We sell small remote-controlled toys to beginners who fly at home, and our range has no craft that is safe to bump into furniture.
We need a mini ducted quadcopter drone to go in the box with the handset and charger that we already sell.

1. Volume: 50,000 a year.
2. Size: 65 mm class, measured between opposite motors. No more than 90 × 90 mm in plan and 35 mm high, to fit the packaging.
3. Mass: no more than 26 g ready to fly.
4. Flight: 6 minutes of ordinary play on a charge.
5. Lift: at least 1.3 times its own weight when the battery is nearly empty.
6. Control: it holds its height by itself and answers our 2.4 GHz handset at 50 m in the open.
7. Battery: 3.7 V, a single lithium cell. Our charger has a BT2.0 plug, so the battery must accept one. The user changes it by hand, without tools, and may push it with 10 N.
8. Safety: the blade tips are guarded all round. Light bumps against walls must do no harm, and a blocked rotor must not burn out its motor.
9. Light: it changes colour and shows from above.
10. Handling: the top takes a finger pressing with 10 N.
11. Repair: propellers and motors can be replaced without soldering.
12. Use: dry rooms, and outdoors on calm, dry days.

The maker is a toy and small-electronics firm. It has moulding, stamping, machining, printing, cutting and board assembly in house or close by, and buys catalogue parts from the usual suppliers.

The designer's answer:

**Lift from a 65 mm square**

1. **Loads.** At the 26 g limit each rotor carries 6.5 g in hover and must reach 26 × 1.3 / 4 = 8.5 g on a low battery. I aim for 23 g, which brings these down to 5.75 g and 7.5 g. The hand loads are 10 N on the top and 10 N on the battery. Bumps have no number, so the guards need a test.

2. **Ring size.** Motors 65 mm apart on the diagonal stand on a 46 mm square. The 90 mm limit would allow rings of 44 mm, but they leave only 65 − 44 = 21 mm between opposite rings. A 27 mm board would then cover part of the air discs. I choose rings of 35.2 mm, which leave almost 30 mm for the board. Thin rings save mass, but I estimate that 3 N would push a plain one onto the blades. Over 1 mm that absorbs 3 × 1 / 2 = 1.5 mJ, which 23 g carries at only 0.36 m/s. A flange 1.6 mm wide and 0.8 mm thick therefore runs round each ring's outer half. It raises the section's second moment from 0.25 to about 2.1 mm⁴, so the ring by itself would take 0.36 × √(2.1 / 0.25) = 1 m/s. The four flanges weigh 0.28 g.

3. **Propellers.** They are 31 mm across and run about 1 mm inside the rings. Each has four blades of 32 mm pitch. Two such blades would have to hover at roughly 33,000 rpm, about all that a nearly empty cell can drive. Four hover at about 23,000.

4. **Motors.** Gearing pays with large, slow propellers, and the rings leave no room for those. Each propeller therefore sits directly on a 6 × 15 mm brushed coreless motor.
   - Torque: hover takes an estimated 0.25 mN·m against 0.45 rated and 1.35 stalled. Full throttle on a fresh cell takes 0.25 × 11.1 / 5.75 = 0.48, slightly over the rating, so it is for bursts only.
   - Bearings: two bronze bushes guide the shaft, and a thrust washer takes the 0.11 N of lift.

**Cell below, board between, light on top**

5. **Cell position.** A cell under the canopy would hide the light and need a screwdriver to change. It goes under the board, near the centre, and slides in from the tail. A 200 mAh pouch of 17 × 7 × 30 mm fits there.

6. **Cradle.** A separate tray would need its own fastenings, so the cradle is part of the frame.
   - Its bay is 17.8 × 7.8 × 30.6 mm, which leaves 0.8 mm of height for swelling.
   - A sprung tongue presses on the cell, and its 1 mm barb drops behind it. A fingernail lifts the forked end.
   - The stop at the nose is 0.95 mm thick and 12.4 mm wide at its root. A 10 N push, 2 mm up, gives 20 / (12.4 × 0.95² / 6) = 11 MPa, about a third of what PP stands. At the top edge, 4 mm up, it would be 21 MPa, about two thirds.

7. **Motor holders.** A closed sleeve gives a fitted plug no way out at the side. I use a short collar on three legs. Three ribs, 5.8 mm between them, grip the 6 mm can, and the legs grip it again just above their ledges. The plug is 5.3 mm over its corners, so it passes down through the collar and out between the legs. The legs meet in a foot, and the craft stands on these four feet.

8. **Board mounting.** Screwed down hard, the gyroscope would feel every rotor at 23,000 / 60 = 380 Hz. The board floats on four silicone grommets on the common 26 mm square pattern, turned 45°. It clears the cradle's hangers by 0.57 mm, but the tail's strut by only about 0.3 mm.

9. **Height hold.** A barometer does this. A foam ring stands 0.55 mm above its lid and carries a disc of open-cell foam, which calms the propeller wash and leaves the port free.

10. **Canopy.** It is a frosted 0.8 mm shell, so the colour LEDs on the board glow through it. Its rim follows the ring lips. Two pins at the nose key it: turned round, they land on the tail's strut and hold it 2.5 mm high.

**Current, leads and stopping**

11. **Supply.** Four stalled rotors on a fresh cell draw 4.2 / (0.13 + 1.8 / 4) = 7.2 A. The cell gives only 6 A steadily but 12 A in a burst, and the BT2.0 plug carries 9 A. Its AWG 24 leads loop under the rear right ring and are pinched in a comb, which relieves the solder joints.

12. **Motor leads.** Twisted AWG 26 pairs run beside the inner spokes, below the blades, to keyed plugs under the board.

13. **Blocked rotor.** The controller cuts the motors after 0.2 s at three quarters of what a stalled motor draws at that throttle and cell voltage. A fixed level of 0.75 × 2.2 = 1.65 A would miss a rotor blocked in hover: its motor gets about 2.5 V and draws only 2.5 / 1.8 = 1.4 A. Even at full stall the winding gains 2.2² × 1.7 × 0.2 = 1.6 J, or about 20 K in 0.22 g of copper.

14. **Antenna.** A quarter wave at 2.4 GHz is 31 mm of wire, which curls under the ridge.

**Making 50,000 a year**

- **Frame:** black PP, injection moulded in one piece. PP is light and lets the tongue flex. The cradle's floor is open under the roof and tongue, and the shut-off faces lean at least 3.2°, so two mould halves release it without a slide.
- **Canopy:** translucent pink PP, injection moulded in a frosted cavity, parted on the rim.
- **Propellers:** PA6, injection moulded, two of each hand. The blades do not overlap in plan, so two halves form them. They are 0.65 mm thick in the middle, because our moulders fill polyamide from 0.6.
- **Flight board:** four-layer FR4, 0.8 mm, assembled on both sides.
- **Grommets:** silicone, compression moulded.
- **Foam ring and disc:** die cut, the ring from double-sided adhesive tape.
- **Bought:** motors of both hands, cell with protection and socket, connectors, and four 1.4 × 5 tapping screws.

**Putting it together**

1. Solder the sockets, power lead and antenna to the board and test it. Add the foam parts and grommets.
2. Pass each motor's plug through its collar and press the motor down to its ledges. White and black leads go front right and rear left, red and blue to the other two.
3. Pass the power plug out through the cradle's right window, set the board on its posts and drive the front and rear screws. Press the power lead into its comb.
4. Turn the craft over and plug in the motors.
5. Fit the canopy with its two screws.
6. Press on the propellers; the ledges back up the motors.
7. Slide in the cell, connect it and calibrate. Test which way each rotor turns, then test the hover.

For service, a motor comes out upward with its plug on, once it is unplugged from the board and its propeller is off. No screw is touched.

**Against the brief**

The model doesn't yet have the bigger cell and its larger bay, called for below.

- Volume: not shown yet. Frame, canopy and propellers are moulded without slides, but cavities and cycle times have to be worked out for 50,000 craft and 200,000 propellers a year.
- Size: met as drawn, 84.4 × 84.4 × 31 mm against 90 × 90 × 35, with 65 mm between opposite motors.
- Mass: to be checked again. It is 23.3 g with the flanges, but the bigger cell adds to that.
- Six minutes: missed. 0.2 Ah / 2 A = 6 min uses the whole charge, and the low-cell cut-off comes sooner. It needs a cell of more capacity in a larger bay; how much has to be worked out with the cell's own weight.
- Lift: to be tested. I estimate 8.4 g a rotor at 3.5 V, so 4 × 8.4 / 23.3 = 1.44 times the weight. Only if the test confirms those 8.4 g may the bigger cell add as much as 4 × 8.4 / 1.3 − 23.3 = 2.5 g.
- Height hold and 50 m reach: to be tested.
- Battery: voltage and plug are met by a 3.7 V cell with a BT2.0 socket. It changes without tools, but catch and plug have to be tried by hand. The stop holds 10 N on paper; the whole cradle is to be tested.
- Guards: the rings surround the blade tips, but the discs are open from above and below. That is usual on ducted toys this small, but not settled: the pack and manual must warn users to keep fingers, hair and eyes away, and the buyer must say whether that is enough or the rings need grilles. Bumps are to be tested: the flanges stiffen the rings' outer halves, but the spokes behind them are thin and may give first. Their strength has to be worked out, and the spokes thickened if it falls short.
- Blocked rotor: to be tested, above all at part throttle and on a low cell, where a blocked motor draws least. The trip level follows both.
- Light: to be tested; it shows through the frosted canopy, but the pink tint dims green. If green looks weak, the tint must be paler.
- 10 N on the top: to be tested.
- Repair: to be tested. Neither needs soldering, but the collar must hold the motor while its propeller is pulled off.
- Dry use: met; dry places call for no seals, and there are none. Flight outdoors in calm air is to be tested.
- Still open: both hands of propeller and motor fit every place, so only lead colours and the rotation and hover tests catch a mix-up. Propellers and frame need marks for the hand, which aren't in the model yet.

design.py (build123d, millimetres) builds the pieces and their assembly, and ends with product, the parts list, where each made piece names the folder of its shop programs. Its other words: bodies: what moves as one, the first standing still; joins: how the copies of a body hold; joints: a tree, each at 0 in the pose drawn; followers: pushed along until they touch; cables: drawn only; order: each copy with the way it comes from, and how far; show: about six seconds of the product at work; limbs: a latch, tab or flap that bends as part of its piece; yearly: how many are made in a year; spec: the ratings, loads, sizes and flows of such a product; drives: what moves each axis; balances: it walks, flies, swims or balances. Part 1 of 2:

FILE: design.py
"""Mini ducted quadcopter: four brushed coreless motors, 65 mm wheelbase, 23 g. The nose points to +y."""

import functools
import math

from build123d import *


UP = (Align.CENTER, Align.CENTER, Align.MIN)

# Rotors: name, bearing from the centre, hand (1 anticlockwise), blade angle, side of the spoke that the leads take
MOTOR_PITCH = 46
ARM = MOTOR_PITCH / math.sqrt(2)
ROTORS = [("front right", 45, 1, 0, 1), ("rear right", 315, -1, 3, -1), ("rear left", 225, 1, 3, 1), ("front left", 135, -1, 36, 1)]

# The frame's mould has no slide: where its halves close on each other, the steel leans by this much
SHUT_OFF = math.tan(math.radians(3.2))

# Guard rings
RING_R, MOUTH_R, THROAT_R, RING_WALL = 17.6, 16.5, 16.4, 0.8
RING_TOP, LIP_Z, THROAT_Z = 20.5, 20, 16  # heights
BUMPER_R, BUMPER_T = 19.2, 0.8  # a flange stiffens the outer half of each ring against bumps

# Spokes: radius, width, depth
SPOKES = 3
SPOKE_ROWS = [(3.3, 1.9, 2.2), (5.2, 1.35, 2.0), (7.4, 1.15, 1.8), (9.6, 1.1, 1.7), (11.8, 1.1, 1.6), (13.6, 1.25, 1.6), (14.9, 1.7, 1.6), (15.9, 2.9, 1.4), (16.7, 5.2, 0.9)]
SPOKE_Z, SPOKE_RISE = 13, 3.3  # the spokes sweep up from the collar to the ring

# Motor holders: a collar that grips a 6 mm can on three ribs, and three legs that meet in a foot
COLLAR_BORE, COLLAR_R, COLLAR_Z, COLLAR_TOP = 5.8, 3.9, 11.5, 14.5  # the bore is taken between the ribs
LEG_W, FOOT_R, FOOT_T, RELIEF_ANGLE = 1.3, 1.4, 0.9, 78
SEAT_Z, SEAT_R = 3.2, 2.3  # a ledge on each leg carries the end cap's rim; the leads lie in the room between cap and foot
SEAT_BORE, SEAT_GRIP = 5.86, 2  # the legs grip the can again just above the seat

# Posts on the 26 mm whoop pattern, turned 45 degrees, and the braces that carry them
POST_R = 18.4
POST_D, POST_FOOT, PILOT_D = 2.8, 14.9, 1.1
SHOULDER_D, SHOULDER_Z, SHOULDER_T = 5, 17.3, 0.9
BRACE_W, STRUT_W, BRACE_H = 1, 1.3, 2.3  # height
DISH_R, DISH_RIM = 3.1, 4.8  # the braces dip under the board's ears
END_VEE, END_VEE_ANGLE, SIDE_VEE, SIDE_VEE_ANGLE = 19.4, 45, 23.3, 62
TAIL_STRUT, TAIL_DIP = 2.7, 2.1  # the tail's strut stands behind its post, clear of the catch

# Cell: a 701728 pouch, 30 long over its head
CELL_W, CELL_L, CELL_T, CELL_Z, CELL_R = 17, 28, 7, 2.4, 1.5
CELL_HEAD, CELL_TAB, CELL_TAB_X = 2, (2.5, 1.4, 0.2), 5  # the taped head holds the protection board and its thermistor

# Cradle, for a pack of up to 17.5 x 7.5 x 30.5 that swells to 7.7
BAY_W, BAY_H, BAY_L, BAY_WALL, BAY_LEAN = 17.8, 7.8, 30.6, 1.1, 0.7
MOUTH_Y, MOUTH_RAKE, FLARE, FLARE_BACK = 9.8, 5.2, 30, 10.15  # where the walls begin to flare, inside at the floor and outside
TRAY_Y, TRAY_ANGLE, LEAD_IN = (-15.8, 15.1), 27, (1.1, 0.5)  # the floor's ends narrow between the rings
STOP_Y, STOP_TOP = 14.15, 6.4
ROOF_Y, ROOF_Z, ROOF_T = (1, 6), CELL_Z + BAY_H, 1.5
WALL_TOP, WINDOW_Y, HANGER_Y = ROOF_Z + ROOF_T, 9.2, 10.1
TONGUE_W, PAD_Y, PRELOAD, BARB = 8, -15.1, 0.7, 1  # the tongue is drawn free: the cell lifts it by the preload
TAB_W, TAB_Y, TAB_Z, TAB_T, FORK_R = 9.8, -19.9, 9.9, 0.8, 3.1
COMB_Y, COMB_SLOT, COMB_H = (-8.3, -5.9), 1.1, 1.9  # two slots pinch the power lead, as a relief for the solder

# Canopy: the right half of its rim, from nose to tail
CANOPY_WALL, CANOPY_DRAFT, CANOPY_EDGE_R = 0.8, 3, 0.7
CANOPY_RIM = [(0, 23.6), (2.3, 23.3), (4.3, 22.2), (5.8, 20.2), (7, 17.2), (8.5, 13.7), (10.8, 10.8), (13.8, 8.3), (17.3, 6.6), (20.8, 5.8), (23.6, 5.7), (25.2, 5.7),
              (26.3, 5.3), (26.9, 4.1), (27.4, 2.2), (27.9, -0.5), (28.3, -3), (28.4, -4.5), (27.9, -5.6), (26.7, -6), (24.4, -5.7), (21, -5.7), (17.3, -6.6), (13.8, -8.3),
              (10.7, -10.7), (8.3, -13.8), (6.6, -17.3), (5.4, -20.8), (4, -23.7), (2.2, -25.5), (0, -26.1)]
# Its ridge: where it is highest, and for nose and tail the length, the half width at the end and the bluntness
CROWN_Y, RIDGE_W, NOSE, TAIL = 2, 8.5, (22.3, 4.6, 0.4), (29, 3.2, 0.15)
RIDGE_H, WING_ROOT, WING_TIP, WING_SPAN = 10.5, 3.7, 1.4, 30  # heights
RIDGE_SECTION = [(0, 1), (0.24, 0.983), (0.46, 0.93), (0.65, 0.82), (0.8, 0.65), (0.9, 0.44), (0.97, 0.24), (1.05, 0.1), (1.18, 0.025), (1.38, 0)]  # shares of width and height
WELL_D, SCREW_HOLE = 5.8, 1.8
GILL_ANGLE, GILL_W = 29, 1.1
GILLS = [(11.1, -3.9, 4.4), (11.6, -5.8, 5.6)]  # x, y, length
LEDGE, LEDGE_W, LEDGE_Z = (12.7, -8.4, 7), 2.5, 1.5
STEP, STEP_W, STEP_Z = (13.4, -8.9, 8), 2, 1.1  # a second, lower step along the rim
KEY_X, KEY_D, KEY_L = 4.1, 1.3, 3  # two pins under the nose; turned round, the canopy stands on the tail's strut with them

# Propellers: radius, trailing edge, leading edge, height of the trailing edge
PROP_D, BLADES, PROP_Z = 31, 4, 18.6
BLADE_ROWS = [(2.2, -1.2, 2.4, 0.4), (4.4, -1.25, 3.25, 0.3), (6.7, -1.3, 3.7, 0.3), (9, -1.35, 3.55, 0.4), (11.2, -1.4, 3.1, 0.5), (13.4, -1.4, 2.45, 0.6), (15.7, -1.4, 1.6, 0.7)]
BLADE_PITCH, BLADE_SLOPE, CAMBER = 32, 0.62, 0.08
BLADE_T, BLADE_EDGE = 0.65, 0.35  # polyamide fills from 0.6
HUB_R, HUB_SKIRT, HUB_WALL, BUTTON_R, HUB_H = 3.35, 3, 0.75, 1.65, 5.4  # heights and wall
BOSS_R, HUB_BORE, HUB_GRIP, BORE_TOP = 1.15, 0.9, 0.7, 4.2  # three flats in the bore crush on the 0.8 mm shaft

# Motor, 0615 coreless; z from the back of its end cap
MOTOR_D, MOTOR_L, CAN_T, CAP_H, CAP_FLANGE, SHAFT_D = 6, 15, 0.25, 2.4, 0.4, 0.8
TUBE_D, BUSH_D, BUSH_L, TUBE_Z, NOSE_H = 1.9, 1.5, 1.2, 4.2, 0.4
MAGNET_D, MAGNET_Z, MAGNET_TOP = 4.2, 4.6, 13.8
COIL_D, COIL_T, COIL_Z, CARRIER_T = 5.2, 0.35, 3.2, 0.8
COMMUTATOR_D, BRUSH_D, BRUSH_R, BRUSH_Z, CAP_FLOOR = 1.3, 0.2, 1.6, 1.9, 0.9

# Board and what sits on it
BOARD_FLATS, BOARD_T, EAR_R, EAR_HOLE = 27, 0.8, 3.2, 3.8
BOARD_GAP = 0.5  # to the cradle's hangers, so that only the grommets carry the board
GROMMET_D, GROMMET_FLANGE, GROMMET_SQUEEZE = 5.5, 1.2, 0.3
BOARD_Z = SHOULDER_Z + GROMMET_FLANGE
FOAM_D, FOAM_T, BAROMETER_AT = 6.8, 2, (0, -12)
FOAM_HOLE, FOAM_RING_T = 3.8, 1.5  # room for the BMP280, 2 x 2.5 x 0.95, and for air over its port
SOCKET_X, SOCKET_Y, PIN_PITCH, PIN_HOLE = 13, 2.7, 1.25, 0.5  # Molex PicoBlade 53047-0210 and 51021-0200, outside the cradle
SOCKET_W, SOCKET_D, SOCKET_H, SOCKET_OFFSET, MATED_H = 4.25, 3.2, 4.2, 0.45, 5.7
POWER_PADS, POWER_HOLE = [(5.6, y) for y in COMB_Y], 1  # plus, minus
ANTENNA_PAD, ANTENNA_HOLE = (0, 13.4), 0.5

# Battery connector, BT2.0: recessed sleeves on the cell, shrouded 1 mm pins on the craft's lead
BT_W, BT_H, BT_WALL, BT_KEY, BT_PITCH, BT_PIN, BT_SLEEVE = 6.2, 3.8, 0.6, 0.7, 2.6, 1, 1.5
BT_ROOT, BT_SHOULDER, BT_NOSE, BT_L, BT_LEAD = 1, 0.5, 4, 9, 8.2  # the lead leaves the plug upward, so both its sides are free to pinch
BT_GRIP = 0.03  # the sleeves on the pins, and the housings on the sleeves and on each other
BT_AT = (0, -CELL_L / 2 - CELL_HEAD, CELL_Z + 2.7)

# Wires: AWG 26 to the motors, AWG 24 to the cell
LEAD_D, LEAD_TURNS, POWER_D, ANTENNA_D = 0.65, 3, 1.4, 0.6
LEAD_EXIT = [(0.6, 1.2, -0.05, -1.5), (2.3, 0.55, 0.25, -2.05), (3.8, 0.45, 0.95, -1.45)]  # under the end cap: toward the window, half apart, aside, height
LEAD_WAYS = {  # out from the centre, aside from the spoke, height
    "front right": [(25.7, 2.7, 5.8), (22.5, 1.1, 8.7), (18.9, -0.1, 10.1), (15.1, -3, 9.8), (12.9, -5.2, 9.8)],
    "rear right": [(26.1, -2.2, 5.6), (20.6, -2.7, 11.7), (18.3, -1.5, 13.1), (16.2, 5.2, 11.1), (14, 6.1, 10.3)],
    "rear left": [(25.5, 2.4, 5.8), (21.8, 2, 8.5), (18.6, 0.9, 9.8), (15.5, -2.5, 9.9), (12.9, -5.5, 9.9)],
    "front left": [(25.5, 2.3, 6.1), (22.2, 1.5, 8.4), (18.3, 1.8, 9.8), (15.4, 3.2, 9.8), (12.7, 5.5, 9.9)],
}
POWER_LOOPS = {  # heights
    "red": [(-0.2, -23.3, 10.4), (3.8, -20.5, 12), (9, -18.9, 10.1), (11.5, -16.1, 8.1), (13.2, -13.1, 8.5), (12.8, -10.1, 10.4)],
    "black": [(2.2, -23.6, 10), (5.2, -21.9, 11.9), (9.6, -20, 11.2), (12.7, -17.7, 8.3), (13.9, -12.4, 6.9), (13.4, -7.7, 9.7)],
}

# Flanged tapping screws
SCREW_D, SCREW_L, SCREW_PITCH = 1.4, 5, 0.45
FLANGE_D, HEAD_D, HEAD_H = 3.3, 2.6, 1.1


def spoke_height(r):
    first, last = SPOKE_ROWS[0][0], SPOKE_ROWS[-1][0]
    return SPOKE_Z + SPOKE_RISE * ((r - first) / (last - first)) ** 2


def bay_side(z):
    """The inner face of the cradle's wall at height z."""
    return BAY_W / 2 + (z - CELL_Z) * math.tan(math.radians(BAY_LEAN))


def sector(angle):
    return [(0, 0), *(Vector(2 * COLLAR_R, 0).rotate(Axis.Z, side * angle / 2) for side in (-1, 1))]


def leg_reliefs():
    """Three wide grooves that give the legs their draft, and let the collar spring between its ribs."""
    grip, clear = SEAT_Z + SEAT_GRIP, MOTOR_D / 2 + 0.06
    with BuildPart() as part:
        with BuildSketch(Plane.XZ):
            Polygon((0, SEAT_Z), (SEAT_BORE / 2, SEAT_Z), (SEAT_BORE / 2, grip), (clear, grip + 0.6), (clear + 0.08, COLLAR_TOP), (0, COLLAR_TOP), align=None)
        revolve(axis=Axis.Z)
        with BuildSketch(), PolarLocations(0, SPOKES, 180):
            Polygon(*sector(RELIEF_ANGLE), align=None)
        extrude(amount=COLLAR_TOP, mode=Mode.INTERSECT)
    return part.part


def holder_legs():
    """The outline of the three legs and of the foot that they meet in; the windows between them let the motor's plug through."""
    with BuildPart() as leg:
        with BuildSketch(Plane.YZ), Locations((0, COLLAR_Z / 2)):
            Trapezoid(LEG_W + 2 * COLLAR_Z * SHUT_OFF, COLLAR_Z, 90 - math.degrees(math.atan(SHUT_OFF)), rotation=180)
        extrude(amount=-COLLAR_R - 1)
    with BuildPart() as part:
        with PolarLocations(0, SPOKES):
            add(leg.part)
        Cone(FOOT_R, FOOT_R + SEAT_Z * SHUT_OFF, SEAT_Z, align=UP)
        with Locations((0, 0, COLLAR_Z)):
            Cylinder(COLLAR_R + 1, COLLAR_TOP, align=UP)
    return part.part


def wire_room():
    """The section of the room under the motor's end cap, from the ledge to the axis."""
    return [(SEAT_R, SEAT_Z), (SEAT_R - 0.1, FOOT_T + 0.5), (SEAT_R - 0.6, FOOT_T), (0, FOOT_T)]


def duct():
    """One guard ring with its spokes and motor holder, about the motor's axis; one spoke points to -x."""
    with BuildPart() as spoke:
        for r, width, depth in SPOKE_ROWS:
            with BuildSketch(Plane(origin=(-r, 0, spoke_height(r)), x_dir=(0, 0, -1), z_dir=(-1, 0, 0))):
                Ellipse(depth / 2, width / 2)
        loft()
    with BuildPart() as bumper:
        with Locations((0, 0, LIP_Z - BUMPER_T)):
            Cone(BUMPER_R - 0.05, BUMPER_R, BUMPER_T, align=UP)
            Cylinder(THROAT_R + RING_WALL / 2, BUMPER_T, align=UP, mode=Mode.SUBTRACT)
        Box(2 * BUMPER_R, 4 * BUMPER_R, RING_TOP, align=(Align.MIN, Align.CENTER, Align.MIN), mode=Mode.INTERSECT)
    bore, back, legs, reliefs = COLLAR_BORE / 2, THROAT_R + RING_WALL, holder_legs(), leg_reliefs()
    with BuildPart() as part:
        with BuildSketch(Plane.XZ):  # holder
            Polygon((0, 0), (SEAT_R - 0.3, 0), (COLLAR_R - 0.8, FOOT_T - 0.1), (COLLAR_R - 0.12, SEAT_Z - 0.8), (COLLAR_R, SPOKE_Z + 0.1), (COLLAR_R - 0.05, COLLAR_TOP),
                    (bore + 0.35, COLLAR_TOP), (bore + 0.01, COLLAR_TOP - 0.8), (bore, COLLAR_Z), (bore, SEAT_Z), *wire_room(), align=None)
        revolve(axis=Axis.Z)
        add(legs, mode=Mode.INTERSECT)
        add(reliefs, mode=Mode.SUBTRACT)
        with BuildSketch(Plane.XZ):  # ring
            with BuildLine():
                Line((THROAT_R, THROAT_Z), (MOUTH_R, LIP_Z))
                ThreePointArc((MOUTH_R, LIP_Z), ((MOUTH_R + RING_R) / 2, RING_TOP), (RING_R, LIP_Z))
                Polyline((RING_R, LIP_Z), (back + 0.08, LIP_Z - 1.2), (back, THROAT_Z))
                ThreePointArc((back, THROAT_Z), (back - RING_WALL / 2, THROAT_Z - 0.35), (THROAT_R, THROAT_Z))
            make_face()
        revolve(axis=Axis.Z)
        with PolarLocations(0, SPOKES):
            add(spoke.part)
        add(bumper.part)
    return part.part


def brace(width, path):
    """A drafted rib along x, whose top runs through the points x, z."""
    with BuildPart() as part:
        for (x, z), (next_x, next_z) in zip(path, path[1:]):
            with BuildSketch(Plane.YZ.offset(x)):
                Polygon((-width / 2, z), (-width / 2 + 0.05, z - BRACE_H), (width / 2 - 0.05, z - BRACE_H), (width / 2, z), align=None)
            way = Vector(next_x - x, 0, next_z - z)
            extrude(amount=way.length, dir=way.normalized())
    return part.part


def strut_top(dip):
    """The top of a brace that stays low under the board's ear for that far, as x, z."""
    return [(0, SHOULDER_Z), (dip, SHOULDER_Z), (dip + DISH_RIM - DISH_R, LIP_Z)]


def mount(vee, angle, strut_at=0, dip=DISH_R):
    """A board post about its own axis, with the cross strut and the V that tie it to two rings; +x points outward."""
    out, reach = vee - POST_R, 8
    rising = lambda dip, end: [*strut_top(dip), (end, LIP_Z)]
    strut, forked = brace(STRUT_W, rising(dip, reach)), out > DISH_RIM
    stem = brace(STRUT_W, rising(DISH_R, out + 0.5) if forked else [(0, SHOULDER_Z), (strut_at, SHOULDER_Z)]) if forked or strut_at else None
    leg = brace(BRACE_W, [(0, LIP_Z), (reach, LIP_Z)] if forked else rising(DISH_R - out * math.cos(math.radians(angle)), reach + 1))
    with BuildPart() as part:
        with Locations((strut_at, 0)), PolarLocations(0, 2, 90):
            add(strut)
        if stem:
            add(stem)
        with Locations(*[Pos(out, 0) * Rot(0, 0, side * angle) for side in (1, -1)]):
            add(leg)
        with Locations(*[(MOTOR_PITCH / 2 - POST_R, side * MOTOR_PITCH / 2) for side in (1, -1)]):
            Cylinder(THROAT_R + RING_WALL / 2, RING_TOP, align=UP, mode=Mode.SUBTRACT)
        with BuildSketch(Plane.XZ):  # post
            r, s, low = POST_D / 2, SHOULDER_D / 2, SHOULDER_Z - SHOULDER_T
            Polygon((0, POST_FOOT), (r, POST_FOOT), (r + 0.05, low), (s - 0.05, low), (s, SHOULDER_Z), (r, SHOULDER_Z), (r - 0.03, RING_TOP - 0.2), (r - 0.15, RING_TOP), (0, RING_TOP), align=None)
        revolve(axis=Axis.Z)
        with Locations((0, 0, RING_TOP)):
            CounterSinkHole(PILOT_D / 2, PILOT_D / 2 + 0.15, counter_sink_angle=60)
    return part.part


def mirrored(half):
    """A closed outline from its right half."""
    return [*half, *[(-x, y) for x, y in half[::-1]]]


def tray_plan(z):
    """The right edge of the floor's two ends, from tail to nose, with the corners at which the walls begin to flare."""
    up, slope = z - CELL_Z, math.tan(math.radians(TRAY_ANGLE))
    x, y = bay_side(z), MOUTH_Y + up * math.tan(math.radians(MOUTH_RAKE))
    tail, nose = TRAY_Y[0] - up * SHUT_OFF, TRAY_Y[1] + up * SHUT_OFF
    return [(x + (tail + y) * slope, tail), (x, -y), (x, y), (x - (nose - y) * slope, nose)]


def cradle_plan(z):
    """The cradle's outline at height z: floor and flared walls."""
    tail, rear, front, nose = tray_plan(z)
    way, back = Vector(0, 4).rotate(Axis.Z, -FLARE), Vector(bay_side(z) + BAY_WALL, FLARE_BACK)
    flare = [(p.X, p.Y) for p in (back, back + way, Vector(front) + way)]
    return mirrored([tail, rear, *[(x, -y) for x, y in flare[::-1]], *flare, front, nose])


def under_roof():
    """What lies under the roof and its tongue: the floor is open there, so that the mould can form them from below."""
    with BuildPart() as part:
        for z in (0, ROOF_Z):
            more, wall = 0.05 + (ROOF_Z - z) * SHUT_OFF, bay_side(ROOF_Z) + 0.05 + (ROOF_Z - z) / 100
            with BuildSketch(Plane.XY.offset(z)):
                Polygon(*mirrored([(TONGUE_W / 2 + more, TAB_Y), (TONGUE_W / 2 + more, ROOF_Y[0] - more), (wall, ROOF_Y[0] - more), (wall, ROOF_Y[1] + more)]), align=None)
        loft()
    return part.part


def tongue_lines():
    """The tongue's underside, with pad, square barb and ramp, and its top, each from root to tip as y, z."""
    pad, catch = CELL_Z + CELL_T - PRELOAD, STOP_Y - BAY_L
    under = [(ROOF_Y[0], ROOF_Z), (PAD_Y + 1.2, CELL_Z + CELL_T + 0.1), (PAD_Y, pad), (catch, pad), (catch, pad - BARB), (catch - 0.3, pad - BARB), (TAB_Y, TAB_Z)]
    return under, [(ROOF_Y[0], WALL_TOP), (PAD_Y, ROOF_Z + 0.5), (TAB_Y + 1, ROOF_Z + 0.1), (TAB_Y, TAB_Z + TAB_T)]


def tongue():
    """The roof guides the cell in; its sprung tongue presses on the cell's head and drops behind it. Its end forks round the post, as a tab to lift."""
    under, top = tongue_lines()
    catch = STOP_Y - BAY_L
    with BuildPart() as part:
        with BuildSketch() as plan:
            Polygon(*mirrored([(TAB_W / 2, TAB_Y), (TAB_W / 2, catch - 1.5), (TONGUE_W / 2, catch - 0.3), (TONGUE_W / 2, ROOF_Y[0]),
                               (BAY_W / 2 + BAY_WALL / 2, ROOF_Y[0]), (BAY_W / 2 + BAY_WALL / 2, ROOF_Y[1])]), align=None)
            with Locations((0, -POST_R - FORK_R)):
                SlotCenterToCenter(2 * FORK_R, 2 * FORK_R, rotation=90, mode=Mode.SUBTRACT)
            fillet([v for v in plan.vertices() if abs(v.Y - TAB_Y) < 0.01], 0.5)
        extrude(amount=WALL_TOP)
        with BuildSketch(Plane.YZ):
            Polygon((ROOF_Y[1], ROOF_Z), *under, *top[::-1], (ROOF_Y[1], WALL_TOP), align=None)
        extrude(amount=BAY_W, both=True, mode=Mode.INTERSECT)
    return part.part


def side_window(side):
    """The opening between a wall's two hangers, as y, z; on the right, the comb for the power lead stands in it."""
    edge = [(-WINDOW_Y, WALL_TOP)]
    if side > 0:
        top, mouth = WALL_TOP + COMB_H, COMB_SLOT / 2 + COMB_H * SHUT_OFF
        slots = [point for y in COMB_Y for point in ((y - mouth, top), (y - COMB_SLOT / 2, WALL_TOP), (y + COMB_SLOT / 2, WALL_TOP), (y + mouth, top))]
        end = COMB_Y[1] + mouth + BAY_WALL
        edge = [(-WINDOW_Y, top + 0.5), *slots, (end, top), (end + 0.8, WALL_TOP)]
    return [(-HANGER_Y, LIP_Z), *edge, (WINDOW_Y, WALL_TOP), (HANGER_Y, LIP_Z)]


def board_room():
    """The room that the board floats in, from the posts' shoulders up; it bevels the inner corner of each hanger."""
    with BuildPart() as part:
        for z in (SHOULDER_Z, LIP_Z):
            flats = BOARD_FLATS + 2 * (BOARD_GAP + (z - SHOULDER_Z) * SHUT_OFF)
            with BuildSketch(Plane.XY.offset(z)):
                Rectangle(flats, flats, rotation=45)
        loft()
    return part.part


def cradle():
    """The cell's tray, hung from the four rings: flared walls, a floor that turns up as a stop at the nose, and a roof with the catch."""
    low, opening, roof, room, (run, drop) = CELL_Z - BAY_WALL, under_roof(), tongue(), board_room(), LEAD_IN
    with BuildPart() as bay:
        with BuildSketch(Plane.XZ):
            Polygon(*mirrored([(bay_side(z), z) for z in (CELL_Z, LIP_Z)]), align=None)
        extrude(amount=BAY_L, both=True)
        with BuildSketch(Plane.YZ) as length:
            Polygon((-BAY_L, CELL_Z), (STOP_Y, CELL_Z), (STOP_Y + 0.05, STOP_TOP), (BAY_L, STOP_TOP), (BAY_L, LIP_Z), (-BAY_L, LIP_Z), align=None)
            fillet(length.vertices().sort_by_distance((STOP_Y, CELL_Z))[0], 0.4)
        extrude(amount=BAY_W, both=True, mode=Mode.INTERSECT)
    with BuildPart() as part:
        for z in (low, LIP_Z):
            with BuildSketch(Plane.XY.offset(z)):
                Polygon(*cradle_plan(z), align=None)
        loft()
        add(bay.part, mode=Mode.SUBTRACT)
        with PolarLocations(ARM, 4, 45):
            Cone(THROAT_R + 0.5, THROAT_R + 0.25, LIP_Z, align=UP, mode=Mode.SUBTRACT)
        for side in (1, -1):
            with BuildSketch(Plane.YZ):
                Polygon(*side_window(side), align=None)
            extrude(amount=side * BAY_W, mode=Mode.SUBTRACT)
        add(room, mode=Mode.SUBTRACT)
        with BuildSketch(Plane.YZ):  # lead-ins, where the floor begins and where it begins again
            for y in (TRAY_Y[0] - 0.1, ROOF_Y[1] + 0.4):
                Polygon((y, CELL_Z), (y, CELL_Z - drop), (y + run, CELL_Z), align=None)
        extrude(amount=BAY_W / 2 - 0.5, both=True, mode=Mode.SUBTRACT)
        add(opening, mode=Mode.SUBTRACT)
        add(roof)
    return part.part


@functools.cache
def make_frame():
    ring, side, tray = duct(), mount(SIDE_VEE, SIDE_VEE_ANGLE), cradle()
    nose, tail = mount(END_VEE, END_VEE_ANGLE), mount(END_VEE, END_VEE_ANGLE, TAIL_STRUT, TAIL_DIP)
    with BuildPart() as part:
        with PolarLocations(ARM, 4, 45):
            add(ring)
        with PolarLocations(POST_R, 2):
            add(side)
        for end, bearing in ((nose, 90), (tail, 270)):
            with PolarLocations(POST_R, 1, bearing):
                add(end)
        add(tray)
    return part.part


def canopy_section(s):
    """Points across ridge and wings at the station s, which is -1 at the tail, 0 at the crown and 1 at the nose."""
    length, end, blunt = NOSE if s > 0 else TAIL
    y, width = CROWN_Y + s * length, RIDGE_W - (RIDGE_W - end) * s * s
    wing = lambda x: WING_TIP + (WING_ROOT - WING_TIP) * (1 - s * s) * math.cos(math.pi * x / WING_SPAN / 2) ** 1.5
    hump = (RIDGE_H - WING_TIP) * (1 - (1 - blunt) * s**2 - blunt * s**8) + WING_TIP - wing(0)
    half = [(u * width, wing(u * width) + v * hump) for u, v in RIDGE_SECTION]
    foot = half[-1][0]
    half += [(x, wing(x)) for x in (foot + (WING_SPAN - 0.5 - foot) * share for share in (0.14, 0.32, 0.53, 0.76, 1))]
    return [Vector(-x, y, z) for x, z in half[:0:-1]] + [Vector(x, y, z) for x, z in half]


def canopy_top(wall):
    """All that lies under the canopy's top, or one wall under it."""
    rows = [canopy_section(math.sin(k / 12 * 1.1) / math.sin(1.1)) for k in range(-12, 13)]
    near = lambda items, i: (items[max(i - 1, 0)], items[min(i + 1, len(items) - 1)])
    wires = []
    for i, row in enumerate(rows):
        points = []
        for k, point in enumerate(row):
            (left, right), (back, front) = near(row, k), near(rows, i)
            normal = (right - left).cross(front[k] - back[k]).normalized()
            across = Vector(normal.X, 0, normal.Z)
            points.append(point - across * (wall / across.length**2))
        top = Edge.make_spline(points, parameters=list(range(len(points))))
        corners = [points[-1], (points[-1].X, points[-1].Y, -3), (points[0].X, points[0].Y, -3), points[0]]
        wires.append(Wire([top, *(Edge.make_line(a, b) for a, b in zip(corners, corners[1:]))]))
    return Solid.make_loft(wires)


def canopy_skirt(wall, low):
    """The rim, or a line one wall inside it, drawn upward with draft."""
    rim = [Vector(-x, y) for x, y in CANOPY_RIM[:0:-1]] + [Vector(x, y) for x, y in CANOPY_RIM[:-1]]
    steps = [0]
    for a, b in zip(rim, rim[1:] + rim[:1]):
        steps.append(steps[-1] + (b - a).length)
    line = Edge.make_spline(rim, periodic=True, parameters=steps)
    inward = [line.tangent_at(p).cross(Vector(0, 0, 1)) for p in rim]
    rings = [[p + n * (wall + z * math.tan(math.radians(CANOPY_DRAFT))) + Vector(0, 0, z) for p, n in zip(rim, inward)] for z in (low, RIDGE_H + 0.5)]
    return Solid.make_loft([Wire([Edge.make_spline(ring, periodic=True, parameters=steps)]) for ring in rings], ruled=True)


def canopy_keys(low, high):
    """The two pins under the nose, between those heights."""
    radius = lambda z: KEY_D / 2 + z / 50
    with BuildPart() as part:
        with Locations(*[(side * KEY_X, POST_R + TAIL_STRUT, low) for side in (1, -1)]):
            Cone(radius(low), radius(high), high - low, align=UP)
        chamfer(part.edges().group_by(Axis.Z)[0], 0.25)
    return part.part


def canopy_bosses():
    """What stands into the room: the two screw wells, the backs of the ledges and the roots of the pins."""
    keys = canopy_keys(-KEY_L, 5)
    with BuildPart() as part:
        with Locations((POST_R, 0)):
            Cone(WELL_D / 2 + CANOPY_WALL - 0.05, WELL_D / 2 + CANOPY_WALL + 0.2, 5, align=UP)
        for (x, y, length), width, z in ((LEDGE, LEDGE_W, LEDGE_Z), (STEP, STEP_W, STEP_Z)):
            with BuildSketch(Plane.XY.offset(z - CANOPY_WALL)), Locations((x, y)):
                RectangleRounded(length + 1.4, width + 1.4, 1.2, rotation=GILL_ANGLE)
            extrude(amount=5)
        mirror(about=Plane.YZ)
        add(keys)
    return part.part


def canopy_openings():
    """What is sunk in from outside: wells, screw holes, gill slots and ledges."""
    x, y, length = LEDGE
    with BuildPart() as part:
        with Locations((POST_R, 0, CANOPY_WALL)):
            Cone(WELL_D / 2, WELL_D / 2 + 0.3, 6, align=UP)
        fillet(part.edges().sort_by(Axis.Z)[0], 0.4)
        with Locations((POST_R, 0)):
            Cylinder(SCREW_HOLE / 2, CANOPY_WALL, align=UP)
        with BuildSketch(Plane.XY.offset(LEDGE_Z)):
            with Locations((x, y)):
                RectangleRounded(length, LEDGE_W, 0.5, rotation=GILL_ANGLE)
            for x, y, length in GILLS:
                with Locations((x, y)):
                    SlotOverall(length, GILL_W, rotation=GILL_ANGLE)
        extrude(amount=5)
        with BuildSketch(Plane.XY.offset(STEP_Z)), Locations(STEP[:2]):
            RectangleRounded(STEP[2], STEP_W, 0.5, rotation=GILL_ANGLE)
        extrude(amount=5)
        mirror(about=Plane.YZ)
    return part.part


@functools.cache
def canopy_room():
    """The room under the canopy, open below."""
    skirt, top, bosses = canopy_skirt(CANOPY_WALL, -1), canopy_top(CANOPY_WALL), canopy_bosses()
    with BuildPart() as part:
        add(skirt)
        add(top, mode=Mode.INTERSECT)
        add(bosses, mode=Mode.SUBTRACT)
    return part.part


def canopy_shape(room=None):
    """Ridge and wings as one body that stands on the rim; with a room, as a shell."""
    skirt, top, openings = canopy_skirt(0, 0), canopy_top(0), canopy_openings()
    with BuildPart() as part:
        add(skirt)
        add(top, mode=Mode.INTERSECT)
        shoulder = [e for e in part.edges() if e.bounding_box().min.Z > 0.5]
        if room:
            add(room, mode=Mode.SUBTRACT)
        fillet(shoulder, CANOPY_EDGE_R)
        add(openings, mode=Mode.SUBTRACT)
    return part.part


def make_canopy():
    shell, keys = canopy_shape(canopy_room()), canopy_keys(-KEY_L, 0)
    with BuildPart() as part:
        add(shell)
        add(keys)
    return part.part


def blade_line(row, hand):
    """Trailing edge, crown and leading edge of a blade section's middle line, as y, z; and its upright thickness."""
    r, back, front, z = row
    slope, chord = BLADE_SLOPE * math.tanh(BLADE_PITCH / (2 * math.pi * r) / BLADE_SLOPE), front - back
    line = [(back, z), (back + chord / 2, z + chord * (slope / 2 + CAMBER)), (front, z + chord * slope)]
    return [(hand * y, z) for y, z in line], BLADE_T * math.hypot(1, slope)


@functools.cache
def propeller(hand):
    with BuildPart() as blade:
        for row in BLADE_ROWS:
            line, thick = blade_line(row, hand)
            upper, lower = ([(y, z + side * t / 2) for (y, z), t in zip(line, (BLADE_EDGE, thick, BLADE_EDGE))] for side in (1, -1))
            with BuildSketch(Plane.YZ.offset(row[0])):
                with BuildLine():
                    ThreePointArc(*upper)
                    Line(upper[2], lower[2])
                    ThreePointArc(*lower[::-1])
                    Line(lower[0], upper[0])
                make_face()
        loft()
        Cylinder(PROP_D / 2, 2 * HUB_H, mode=Mode.INTERSECT)
    inner, neck = HUB_R - HUB_WALL, HUB_H - 0.8
    with BuildPart() as part:
        with BuildSketch(Plane.XZ):  # domed hub and its button
            with BuildLine():
                Polyline((0, HUB_H), (0, 0), (HUB_R, 0), (HUB_R, HUB_SKIRT))
                TangentArc((HUB_R, HUB_SKIRT), (BUTTON_R + 0.15, neck), tangent=(-0.1, 1))
                Line((BUTTON_R + 0.15, neck), (BUTTON_R, neck))
                RadiusArc((BUTTON_R, neck), (BUTTON_R - 0.55, HUB_H - 0.2), -0.65)
                Polyline((BUTTON_R - 0.55, HUB_H - 0.2), (1, HUB_H - 0.2), (0.8, HUB_H), (0, HUB_H))
            make_face()
        revolve(axis=Axis.Z)
        with PolarLocations(0, BLADES):
            add(blade.part)
        with BuildSketch(Plane.XZ):  # cored out round the shaft's boss
            with BuildLine():
                Polyline((BOSS_R + 0.5, neck - HUB_WALL), (BOSS_R + 0.08, neck - HUB_WALL), (BOSS_R, 0.3), (HUB_BORE / 2 + 0.1, 0.3), (HUB_GRIP / 2 - 0.05, 1.3), (0, 1.3), (0, 0),
                         (inner, 0), (inner - 0.05, HUB_SKIRT))
                RadiusArc((inner - 0.05, HUB_SKIRT), (BOSS_R + 0.5, neck - HUB_WALL), -0.95)
            make_face()
        revolve(axis=Axis.Z, mode=Mode.SUBTRACT)
        with BuildSketch():
            Circle(HUB_BORE / 2)
            RegularPolygon(HUB_GRIP / 2, 3, major_radius=False, mode=Mode.INTERSECT)
        extrude(amount=BORE_TOP, mode=Mode.SUBTRACT)
    return part.part


def make_propeller_ccw():
    return propeller(1)


def make_propeller_cw():
    return propeller(-1)


def make_board():
    with BuildPart() as part:
        with BuildSketch() as outline:
            Rectangle(BOARD_FLATS, BOARD_FLATS, rotation=45)
            for angle in (0, 90):
                SlotCenterToCenter(2 * POST_R, 2 * EAR_R, rotation=angle)
            fillet([v for v in outline.vertices() if max(abs(v.X), abs(v.Y)) < POST_R - 1], 2)
            with PolarLocations(POST_R, 4):
                Circle(EAR_HOLE / 2, mode=Mode.SUBTRACT)
            with GridLocations(2 * SOCKET_X, 2 * SOCKET_Y, 2, 2), GridLocations(0, PIN_PITCH, 1, 2):
                Circle(PIN_HOLE / 2, mode=Mode.SUBTRACT)
            with Locations(*POWER_PADS):
                Circle(POWER_HOLE / 2, mode=Mode.SUBTRACT)
            with Locations(ANTENNA_PAD):
                Circle(ANTENNA_HOLE / 2, mode=Mode.SUBTRACT)
        extrude(amount=BOARD_T)
    return part.part


def make_grommet():
    r, waist, bore, high = GROMMET_D / 2, EAR_HOLE / 2, POST_D / 2, RING_TOP - SHOULDER_Z + GROMMET_SQUEEZE
    with BuildPart() as part:
        with BuildSketch(Plane.XZ) as section:
            Polygon((bore, 0), (r, 0), (r, GROMMET_FLANGE), (waist, GROMMET_FLANGE), (waist, GROMMET_FLANGE + BOARD_T), (r, GROMMET_FLANGE + BOARD_T), (r, high), (bore, high), align=None)
            fillet([v for v in section.vertices() if v.X > waist + 0.1 and abs(v.Y - high / 2) > 1], 0.5)
        revolve(axis=Axis.Z)
    return part.part


def make_foam():
    """Open-cell foam with no adhesive of its own: the barometer breathes through it."""
    with BuildPart() as part:
        Cylinder(FOAM_D / 2, FOAM_T, align=UP)
    return part.part


def make_foam_ring():
    """Adhesive on both faces; it stands round the barometer and holds the foam clear of its port."""
    return sleeve(FOAM_D, FOAM_HOLE, 0, FOAM_RING_T)


def sleeve(outside, inside, low, high):
    with BuildPart() as part:
        with BuildSketch(Plane.XY.offset(low)):
            Circle(outside / 2)
            Circle(inside / 2, mode=Mode.SUBTRACT)
        extrude(amount=high - low)
    return part.part


def make_motor_can():
    r, neck = MOTOR_D / 2, TUBE_D / 2
    with BuildPart() as part:
        with BuildSketch(Plane.XZ) as section:
            Polygon((r - CAN_T, CAP_FLANGE), (r, CAP_FLANGE), (r, MOTOR_L), (neck + CAN_T, MOTOR_L), (neck + CAN_T, MOTOR_L + NOSE_H), (neck, MOTOR_L + NOSE_H),
                    (neck, MOTOR_L - CAN_T), (r - CAN_T, MOTOR_L - CAN_T), align=None)
            fillet(section.vertices().group_by(Axis.X)[-1].sort_by(Axis.Y)[-1], 0.4)
        revolve(axis=Axis.Z)
    return part.part


def make_motor_cap():
    r, plug = MOTOR_D / 2 - 0.05, MOTOR_D / 2 - CAN_T
    with BuildPart() as part:
        with BuildSketch(Plane.XZ):
            Polygon((0, 0), (r - 0.25, 0), (r, 0.25), (r, CAP_FLANGE), (plug, CAP_FLANGE), (plug, CAP_H), (plug - 0.4, CAP_H), (plug - 0.4, CAP_FLOOR), (0, CAP_FLOOR), align=None)
        revolve(axis=Axis.Z)
        with PolarLocations(BRUSH_R, 2, 90):
            Hole(BRUSH_D / 2)
    return part.part


def make_motor_brush(hand):
    """A wire that stands in the end cap and is bent over to trail on the commutator."""
    touch = (COMMUTATOR_D + BRUSH_D) / 2 - 0.02
    way = Vector(0, -1).rotate(Axis.Z, -hand * math.degrees(math.asin(touch / BRUSH_R)))
    knee = Vector(0, BRUSH_R, BRUSH_Z)
    with BuildPart() as part:
        with BuildLine():
            FilletPolyline((0, BRUSH_R, 0), knee, knee + way * (BRUSH_R + 0.4), radius=0.3)
        with BuildSketch(), Locations((0, BRUSH_R)):
            Circle(BRUSH_D / 2)
        sweep()
    return part.part


def make_motor_tube():
    return sleeve(TUBE_D, BUSH_D, TUBE_Z, MOTOR_L + NOSE_H)


def make_motor_bush():
    return sleeve(BUSH_D, SHAFT_D + 0.03, 0, BUSH_L)


def make_motor_magnet():
    return sleeve(MAGNET_D, TUBE_D, MAGNET_Z, MAGNET_TOP)


def make_motor_winding():
    return sleeve(COIL_D, COIL_D - 2 * COIL_T, COIL_Z, MAGNET_TOP)


def make_motor_washer():
    return sleeve(BUSH_D, SHAFT_D, COIL_Z + CARRIER_T, TUBE_Z - 0.03)


def make_motor_commutator():
    """The barrel that the brushes run on, and the disc that carries the winding."""
    with BuildPart() as part:
        with Locations((0, 0, CAP_FLOOR + 0.3)):
            Cylinder(COMMUTATOR_D / 2, COIL_Z - CAP_FLOOR, align=UP)
        with Locations((0, 0, COIL_Z)):
            Cylinder(COIL_D / 2 - COIL_T, CARRIER_T, align=UP)
        Hole(SHAFT_D / 2)
    return part.part


def make_motor_shaft():
    with BuildPart() as part:
        with Locations((0, 0, CAP_FLOOR + 0.03)):
            Cylinder(SHAFT_D / 2, PROP_Z + BORE_TOP - SEAT_Z - CAP_FLOOR - 0.03, align=UP)
        chamfer(part.edges().filter_by(GeomType.CIRCLE), 0.1)
    return part.part


def make_motor_socket():
    """Stands on z = 0 with its pins along y; the slot in one wall keys the plug."""
    with BuildPart() as part:
        with Locations((SOCKET_OFFSET, 0)):
            Box(SOCKET_D, SOCKET_W, SOCKET_H, align=UP)
        with Locations((SOCKET_OFFSET, 0, 1)):
            Box(SOCKET_D - 0.8, SOCKET_W - 0.8, SOCKET_H, align=UP, mode=Mode.SUBTRACT)
        with Locations((SOCKET_OFFSET + SOCKET_D / 2, 0, 1.8)):
            Box(1, 1.2, SOCKET_H, align=UP, mode=Mode.SUBTRACT)
        with Locations((0, 0, -BOARD_T - 0.6)), GridLocations(0, PIN_PITCH, 1, 2):
            Cylinder(0.2, BOARD_T + 4, align=UP)
    return part.part


def make_motor_plug():
    with BuildPart() as part:
        with Locations((SOCKET_OFFSET, 0, 1)):
            Box(SOCKET_D - 0.8, SOCKET_W - 0.8, SOCKET_H - 1, align=UP)
        chamfer(part.edges().group_by(Axis.Z)[0], 0.25)
        with Locations((SOCKET_OFFSET, 0, SOCKET_H)):
            Box(SOCKET_D, SOCKET_W, MATED_H - SOCKET_H, align=UP)
        with Locations((SOCKET_OFFSET + SOCKET_D / 2 - 0.3, 0, 2)):
            Box(0.6, 1.1, SOCKET_H - 2, align=UP)
        with GridLocations(0, PIN_PITCH, 1, 2):
            Hole(0.2)
    return part.part


def make_cell():
    with BuildPart() as part:
        with BuildSketch(Plane.XZ):
            RectangleRounded(CELL_W, CELL_T, CELL_R)
        extrude(amount=CELL_L / 2, both=True)
        fillet(part.edges().group_by(Axis.Y)[-1], 0.7)
    return part.part


def make_cell_head():
    """The protection board under its tape: the pouch's tabs are welded to it from the front, the socket's sleeves soldered in from behind."""
    back = Plane(origin=(0, BT_AT[1], BT_AT[2] - CELL_Z - CELL_T / 2), x_dir=(1, 0, 0), z_dir=(0, -1, 0))
    with BuildPart() as part:
        with BuildSketch(Plane.XZ.offset(CELL_L / 2)):
            RectangleRounded(CELL_W, CELL_T, CELL_R)
        extrude(amount=CELL_HEAD)
        with Locations(*[(side * CELL_TAB_X, -CELL_L / 2) for side in (1, -1)]):
            Box(*CELL_TAB, align=(Align.CENTER, Align.MAX, Align.CENTER), mode=Mode.SUBTRACT)
        with BuildSketch(back):
            Rectangle(BT_W, BT_H)
        extrude(amount=-BT_ROOT, mode=Mode.SUBTRACT)
        with Locations(back), GridLocations(BT_PITCH, 0, 2, 1):
            Hole(BT_SLEEVE / 2, BT_ROOT + 0.6)
    return part.part


def make_cell_tab():
    with BuildPart() as part:
        Box(*CELL_TAB, align=(Align.CENTER, Align.MAX, Align.CENTER))
    return part.part


def connector_nose(less=0):
    """The section of the socket's nose; its two bevelled corners key the plug."""
    x, z = (BT_W - less) / 2 - BT_WALL, (BT_H - less) / 2 - BT_WALL
    return mirrored([(x, -z), (x, z - BT_KEY), (x - BT_KEY, z)])


def make_cell_socket():
    """Set into the cell's head at y = 0, with its nose toward the tail."""
    with BuildPart() as part:
        with BuildSketch(Plane.XZ.offset(-BT_ROOT)):
            Rectangle(BT_W, BT_H)
        extrude(amount=BT_ROOT + BT_SHOULDER)
        with BuildSketch(Plane.XZ.offset(BT_SHOULDER)):
            Polygon(*connector_nose(), align=None)
        extrude(amount=BT_NOSE)
        chamfer(part.edges().group_by(Axis.Y)[0], 0.3)
        with Locations(Plane.XZ), GridLocations(BT_PITCH, 0, 2, 1):
            Hole((BT_SLEEVE - BT_GRIP) / 2)
    return part.part


def make_cell_contact():
    """A slit sleeve that springs on the pin, and ends half a millimetre inside the socket's nose."""
    mouth = BT_SHOULDER + BT_NOSE - 0.5
    with BuildPart() as part:
        with BuildSketch(Plane.XZ.offset(mouth)):
            Circle(BT_SLEEVE / 2)
        extrude(amount=-mouth - BT_ROOT - 0.6)
        with Locations(Plane.XZ.offset(mouth)):
            Hole((BT_PIN - BT_GRIP) / 2, BT_NOSE - 0.5)
        with Locations((0, -mouth)):
            Box(0.15, BT_NOSE - 0.5, BT_SLEEVE, align=(Align.CENTER, Align.MIN, Align.CENTER), mode=Mode.SUBTRACT)
    return part.part


def make_power_plug():
    """A shroud round the pins, with grooves for the fingers in both sides."""
    with BuildPart() as part:
        with BuildSketch(Plane.XZ.offset(BT_SHOULDER)):
            RectangleRounded(BT_W, BT_H, 0.4)
        extrude(amount=BT_L)
        with BuildSketch(Plane.XZ.offset(BT_SHOULDER)):
            Polygon(*connector_nose(BT_GRIP), align=None)
        extrude(amount=BT_NOSE, mode=Mode.SUBTRACT)
        with BuildSketch(Plane.XZ), GridLocations(BT_PITCH, 0, 2, 1):
            Circle(BT_PIN / 2)
        extrude(amount=BT_LEAD + POWER_D / 2, mode=Mode.SUBTRACT)
        with Locations((0, -BT_LEAD)), GridLocations(BT_PITCH, 0, 2, 1):
            Cylinder(POWER_D / 2, BT_H, align=UP, mode=Mode.SUBTRACT)
        with Locations((0, 2.2 - BT_SHOULDER - BT_L)), GridLocations(BT_W, 1.2, 2, 3):
            Box(0.5, 0.6, BT_H, mode=Mode.SUBTRACT)
    return part.part


def make_power_pin():
    tip = BT_SHOULDER + 0.5
    with BuildPart() as part:
        with BuildSketch(Plane.XZ.offset(tip)):
            Circle(BT_PIN / 2)
        extrude(amount=BT_LEAD + POWER_D / 2 - tip)
        fillet(part.edges().sort_by(Axis.Y)[-1], 0.3)
    return part.part


def make_screw():
    with BuildPart() as part:
        with BuildSketch(Plane.XZ) as section:
            Polygon((0, -SCREW_L), (0.3, -SCREW_L), (SCREW_D / 2, 0.7 - SCREW_L), (SCREW_D / 2, 0), (FLANGE_D / 2, 0), (FLANGE_D / 2, 0.3), (HEAD_D / 2, 0.3), (HEAD_D / 2, HEAD_H), (0, HEAD_H), align=None)
            fillet(section.vertices().group_by(Axis.Y)[-1].sort_by(Axis.X)[-1], 0.55)
        revolve(axis=Axis.Z)
        for plane in (Plane.XZ, Plane.YZ):  # cross recess
            with BuildSketch(plane):
                Polygon((-0.3, 0.2), (0.3, 0.2), (0.9, HEAD_H + 0.1), (-0.9, HEAD_H + 0.1), align=None)
            extrude(amount=0.2, both=True, mode=Mode.SUBTRACT)
    return part.part


def at_motor(bearing, z):
    return Rot(0, 0, bearing) * Pos(ARM, 0, z)


def at_seat(bearing, side):
    """A motor, turned so that both its leads face the window on that side of the inner leg."""
    return at_motor(bearing, SEAT_Z) * Rot(0, 0, side * 360 / SPOKES)


def at_socket(bearing):
    corner = Vector(1, 0).rotate(Axis.Z, bearing)
    return Pos(math.copysign(SOCKET_X, corner.X), math.copysign(SOCKET_Y, corner.Y), BOARD_Z) * Rot(0, 180, 0 if corner.X > 0 else 180)


def at_post(bearing, z):
    return Rot(0, 0, bearing) * Pos(POST_R, 0, z)


def curve(points, start, end):
    return Edge.make_spline([Vector(p) for p in points], [Vector(start).normalized(), Vector(end).normalized()], scale=False)


def wire(d, finish, line, count):
    """A cable on the frame along a curve."""
    rounded = lambda v: [round(c, 3) for c in v]
    return {"d": d, "finish": finish, "through": [["frame", rounded(line @ (k / count)), rounded(line % (k / count))] for k in range(count + 1)]}


def motor_leads(name, bearing, hand, side):
    """A pair that leaves the room under the motor by one window, runs twisted beside the inner spoke and comes to its plug from below.
    Plus lies on pin 1 in all four plugs; the clockwise motor has it on the other brush."""
    on = lambda place, points: [(place * Pos(*point)).position for point in points]
    seat, socket, arm = at_seat(bearing, side), at_socket(bearing), Rot(0, 0, bearing)
    way = on(arm, [(ARM - 4.6, 2.8 * side, 3.2), *LEAD_WAYS[name]])
    middle = curve(way, on(arm, [(-1, 0, 1.2)])[0], way[-1] - way[-2])
    count, leads = 6 * LEAD_TURNS, []
    for pole, colour in zip((1, -1), ("white", "black") if hand > 0 else ("red", "blue")):
        brush, twist = pole * hand, []
        for k in range(count + 1):
            point, along, angle = middle @ (k / count), middle % (k / count), 2 * math.pi * LEAD_TURNS * k / count
            across = Vector(0, 0, 1).cross(along).normalized()
            twist.append(point + (across * math.cos(angle) + along.cross(across) * math.sin(angle)) * brush * (LEAD_D / 2 + 0.01))
        start = on(seat, [(0, brush * BRUSH_R, 0), *[(out, brush * apart + side * aside, z) for out, apart, aside, z in LEAD_EXIT]])
        end = on(socket, [(0, pole * PIN_PITCH / 2, MATED_H)])
        leads.append(wire(LEAD_D, f"{colour} plastic", curve(start + twist + end, (0, 0, -1), (0, 0, 1)), 44))
    return leads


def power_leads():
    """Up out of the plug, in a loop under the rear right ring, through the comb and up into the board."""
    x, y, z = BT_AT
    comb, leads = (bay_side(WALL_TOP) + BAY_WALL / 2, WALL_TOP + COMB_H - POWER_D / 2), []
    for pole, (colour, loop), pad in zip((-1, 1), POWER_LOOPS.items(), POWER_PADS):
        way = [(x + pole * BT_PITCH / 2, y - BT_LEAD, z + BT_H / 2), *loop, (comb[0], pad[1], comb[1]), (pad[0] + 1, pad[1], BOARD_Z - 3.3), (*pad, BOARD_Z)]
        leads.append(wire(POWER_D, f"{colour} plastic", curve(way, (0, 0, 1), (0, 0, 1)), 24))
    return leads


def antenna():
    """A quarter wave for 2.4 GHz, curled under the ridge."""
    way = [(*ANTENNA_PAD, BOARD_Z + BOARD_T), (0.6, 12, 24), (2.5, 8.5, 26.8), (5.2, 4, 26.8), (5.2, -3, 26.5), (3, -11, 26)]
    return wire(ANTENNA_D, "red plastic", curve(way, (0, 0, 1), (-0.3, -1, 0)), 8)

if __name__ == "__main__":
    frame, canopy, board, grommet, screw = make_frame(), make_canopy(), make_board(), make_grommet(), make_screw()
    ccw, cw, ccw_brush, cw_brush = make_propeller_ccw(), make_propeller_cw(), make_motor_brush(1), make_motor_brush(-1)
    can, cap, tube, bush, magnet = make_motor_can(), make_motor_cap(), make_motor_tube(), make_motor_bush(), make_motor_magnet()
    shaft, winding, commutator, washer = make_motor_shaft(), make_motor_winding(), make_motor_commutator(), make_motor_washer()
    socket, plug, tab, contact, pin = make_motor_socket(), make_motor_plug(), make_cell_tab(), make_cell_contact(), make_power_pin()
    ccw_motors, cw_motors = ([at_seat(bearing, side) for _, bearing, hand, _, side in ROTORS if hand == way] for way in (1, -1))
    hubs = [(hand, at_motor(bearing, PROP_Z) * Rot(0, 0, angle - bearing)) for _, bearing, hand, angle, _ in ROTORS]
    bushes, poles = (TUBE_Z, MOTOR_L + NOSE_H - BUSH_L), [Pos(*BT_AT) * Pos(side * BT_PITCH / 2, 0) for side in (1, -1)]
    assembly = Compound(children=[
        Pos(0, 0, 0) * frame,  # Frame-1
        Pos(0, 0, RING_TOP) * canopy,  # Canopy-1
        *[place * ccw for hand, place in hubs if hand > 0],  # Propeller CCW
        *[place * cw for hand, place in hubs if hand < 0],  # Propeller CW
        *[place * can for place in ccw_motors],  # Motor can
        *[place * cap for place in ccw_motors],  # Motor end cap
        *[place * Rot(0, 0, turn) * ccw_brush for place in ccw_motors for turn in (0, 180)],  # Motor brush
        *[place * tube for place in ccw_motors],  # Motor bearing tube
        *[place * Pos(0, 0, z) * bush for place in ccw_motors for z in bushes],  # Motor bush
        *[place * magnet for place in ccw_motors],  # Motor magnet
        *[place * shaft for place in ccw_motors],  # Motor shaft
        *[place * winding for place in ccw_motors],  # Motor winding
        *[place * commutator for place in ccw_motors],  # Motor commutator
        *[place * washer for place in ccw_motors],  # Motor thrust washer
        *[place * can for place in cw_motors],  # Motor can CW
        *[place * cap for place in cw_motors],  # Motor end cap CW
        *[place * Rot(0, 0, turn) * cw_brush for place in cw_motors for turn in (0, 180)],  # Motor brush CW
        *[place * tube for place in cw_motors],  # Motor bearing tube CW
        *[place * Pos(0, 0, z) * bush for place in cw_motors for z in bushes],  # Motor bush CW
        *[place * magnet for place in cw_motors],  # Motor magnet CW
        *[place * shaft for place in cw_motors],  # Motor shaft CW
        *[place * winding for place in cw_motors],  # Motor winding CW
        *[place * commutator for place in cw_motors],  # Motor commutator CW
        *[place * washer for place in cw_motors],  # Motor thrust washer CW
        Pos(0, 0, BOARD_Z) * board,  # Flight board-1
        Pos(*BAROMETER_AT, BOARD_Z + BOARD_T) * make_foam_ring(),  # Foam ring-1
        Pos(*BAROMETER_AT, BOARD_Z + BOARD_T + FOAM_RING_T) * make_foam(),  # Barometer foam-1
        *[at_post(bearing, SHOULDER_Z) * grommet for bearing in (0, 90, 180, 270)],  # Grommet
        *[at_socket(bearing) * socket for _, bearing, *_ in ROTORS],  # Motor socket
        *[at_socket(bearing) * plug for _, bearing, *_ in ROTORS],  # Motor plug
        *[at_post(bearing, RING_TOP) * screw for bearing in (90, 270)],  # Screw
        *[at_post(bearing, RING_TOP + CANOPY_WALL) * screw for bearing in (0, 180)],  # Screw
        Pos(0, 0, CELL_Z + CELL_T / 2) * make_cell(),  # Cell-1
        Pos(0, 0, CELL_Z + CELL_T / 2) * make_cell_head(),  # Cell head-1
        *[Pos(side * CELL_TAB_X, -CELL_L / 2, CELL_Z + CELL_T / 2) * tab for side in (1, -1)],  # Cell tab
        Pos(*BT_AT) * make_cell_socket(),  # Cell socket-1
        *[place * contact for place in poles],  # Cell contact
        Pos(*BT_AT) * make_power_plug(),  # Power plug-1
        *[place * pin for place in poles],  # Power pin
    ])

MOTOR = "coreless brushed DC motor 0615, {}, 3.7 V 3 W, 1.7 ohms, 51000 rpm unloaded, 2.2 A stalled, 0.8 mm shaft"
MOTORS = {"": MOTOR.format("CCW, white and black leads"), " CW": MOTOR.format("CW, red and blue leads")}
MOTOR_PARTS = [  # name, material, finish, grams
    ("can", "steel DC01", "nickel", 0.56), ("end cap", "PA6", "white plastic", 0.04), ("brush", "phosphor bronze", "brass", 0.001),
    ("bearing tube", "brass C360", "brass", 0.1), ("bush", "sintered bronze", "bronze", 0.01), ("magnet", "neodymium", "dark grey paint", 0.76),
    ("shaft", "stainless steel 420", "stainless steel", 0.07), ("winding", "copper", "copper", 0.22),
    ("commutator", "PBT-GF30", "grey plastic", 0.03), ("thrust washer", "PET", "white plastic", 0.001),
]
CELL = "LiPo cell 701728, 3.7 V 200 mAh 30C, 60C burst, 30 long with protection circuit, thermistor and BT2.0 socket"
PLUG = "BT2.0 right-angle plug, 2 poles, shrouded 1 mm pins, 9 A, 15 A burst"
FOUR = range(1, 5)
UNITS = [("", 1), (" CW", 1), ("", 2), (" CW", 2)]  # each rotor's kind of motor, and its number among that kind
PROPELLERS = ["Propeller CCW-1", "Propeller CW-1", "Propeller CCW-2", "Propeller CW-2"]
STATORS = [[f"Motor {name}{kind}-{n}" for name in ("can", "end cap", "bearing tube", "magnet")] + [f"Motor {name}{kind}-{k}" for name in ("brush", "bush") for k in (2 * n - 1, 2 * n)] for kind, n in UNITS]
ARMATURES = [[f"Motor {name}{kind}-{n}" for name in ("shaft", "winding", "commutator", "thrust washer")] for kind, n in UNITS]
ABOVE, BELOW, BEHIND = [0, 0, 1], [0, 0, -1], [0, -1, 0]

product = {
    "name": "Mini ducted quadcopter",
    "yearly": 50000,
    "pieces": {
        "Frame": {"folder": "frame", "material": "PP", "finish": "black plastic"},
        "Canopy": {"folder": "canopy", "material": "PP", "finish": "#ee5ad8 translucent plastic"},
        "Propeller CCW": {"folder": "propeller_ccw", "material": "PA6", "finish": "black plastic"},
        "Propeller CW": {"folder": "propeller_cw", "material": "PA6", "finish": "black plastic"},
        "Flight board": {"folder": "flight_board", "material": "FR4", "finish": "black plastic"},
        "Grommet": {"folder": "grommet", "material": "silicone", "finish": "black rubber"},
        "Barometer foam": {"folder": "barometer_foam", "material": "foam", "finish": "dark grey foam"},
        "Foam ring": {"folder": "foam_ring", "material": "foam", "finish": "dark grey foam"},
        **{f"Motor {name}{kind}": {"bought": motor, "material": material, "finish": finish, "grams": grams} for kind, motor in MOTORS.items() for name, material, finish, grams in MOTOR_PARTS},
        "Motor socket": {"bought": "Molex PicoBlade 53047-0210 socket, 2 poles, 1.25 mm, 2.5 A with AWG 26", "material": "PA6", "finish": "white plastic", "grams": 0.05},
        "Motor plug": {"bought": "Molex PicoBlade 51021-0200 plug, 2 poles, 1.25 mm, 2.5 A with AWG 26", "material": "PA6", "finish": "white plastic", "grams": 0.05},
        "Cell": {"bought": CELL, "finish": "aluminium", "grams": 5.5},
        "Cell head": {"bought": CELL, "material": "FR4", "finish": "#d9a520 plastic", "grams": 0.3},
        "Cell tab": {"bought": CELL, "material": "nickel", "finish": "nickel", "grams": 0.005},
        "Cell socket": {"bought": CELL, "material": "PA6", "finish": "white plastic", "grams": 0.08},
        "Cell contact": {"bought": CELL, "material": "brass C360", "finish": "brass", "grams": 0.06},
        "Power plug": {"bought": PLUG, "material": "PA6", "finish": "white plastic", "grams": 0.16},
        "Power pin": {"bought": PLUG, "material": "brass C360", "finish": "brass", "grams": 0.05},
        "Screw": {"bought": "flanged pan head tapping screw PWA 1.4x5, cross recess", "material": "cold-heading steel C10C", "finish": "nickel", "grams": 0.09,
                  "threads": [{"male": True, "d": SCREW_D, "pitch": -SCREW_PITCH, "from": [0, 0, 0], "to": [0, 0, -SCREW_L]}]},
    },
    "bodies": {"frame": ["Frame-1"], **{f"{name} rotor": [propeller_copy, *armature] for (name, *_), propeller_copy, armature in zip(ROTORS, PROPELLERS, ARMATURES)}},
    "joins": [
        *[[stator[0], "Frame-1", "press"] for stator in STATORS],
        *[[propeller_copy, armature[0], "press"] for propeller_copy, armature in zip(PROPELLERS, ARMATURES)],
        *[[f"Motor socket-{n}", "Flight board-1", "solder"] for n in FOUR],
        *[[f"Motor plug-{n}", f"Motor socket-{n}", "press"] for n in FOUR],  # held by sprung contacts and a friction bump
        ["Foam ring-1", "Flight board-1", "glue"],
        ["Barometer foam-1", "Foam ring-1", "glue"],
        ["Cell head-1", "Cell-1", "glue"],  # taped on by the cell's maker
        *[[f"Cell contact-{n}", "Cell head-1", "solder"] for n in (1, 2)],
        *[[f"Cell contact-{n}", "Cell socket-1", "press"] for n in (1, 2)],
        *[[f"Power pin-{n}", f"Cell contact-{n}", "press"] for n in (1, 2)],
        ["Power plug-1", "Cell socket-1", "press"],
    ],
    "joints": [{"name": name, "type": "hinge", "on": "frame", "moves": f"{name} rotor", "at": list(at_motor(bearing, PROP_Z).position), "axis": [0, 0, hand]} for name, bearing, hand, *_ in ROTORS],
    # The cell's catch: its pad presses on the cell's head with about 0.6 N, and a fingernail under its fork lifts the barb clear.
    "limbs": [{"name": "catch", "of": "Frame-1", "box": [[-TAB_W / 2 - 0.2, TAB_Y - 0.2, CELL_Z + 2], [TAB_W / 2 + 0.2, ROOF_Y[0] - 0.5, WALL_TOP + 0.2]],
               "at": [0, ROOF_Y[0] - 0.5, ROOF_Z + ROOF_T / 2], "axis": [-1, 0, 0], "range": [0, 10]}],
    "followers": [{"joint": "catch", "between": ["catch", "Cell head-1"], "toward": -1}],
    # Direct drive: 1.7 ohms, 0.11 A idle and 0.655 mN m an ampere, so 0.45 mN m at its rated 0.8 A and 1.35 mN m stalled.
    # A propeller takes 0.25 mN m in hover, at 23,000 rpm, and lifts 9.6 g at 30,000. Behind 0.1 ohms in each driver and 0.13 in cell
    # and plug, full throttle lifts 11.1 g a rotor on a fresh cell, 9.5 g at mid charge (3.8 V) and 8.4 g near the end (3.5 V).
    "drives": [{"joint": name, "by": [stator[0], armature[0]], "rated": 0.00045, "peak": 0.00135, "speed": 180000, "brake": False} for (name, *_), stator, armature in zip(ROTORS, STATORS, ARMATURES)],
    "balances": True,
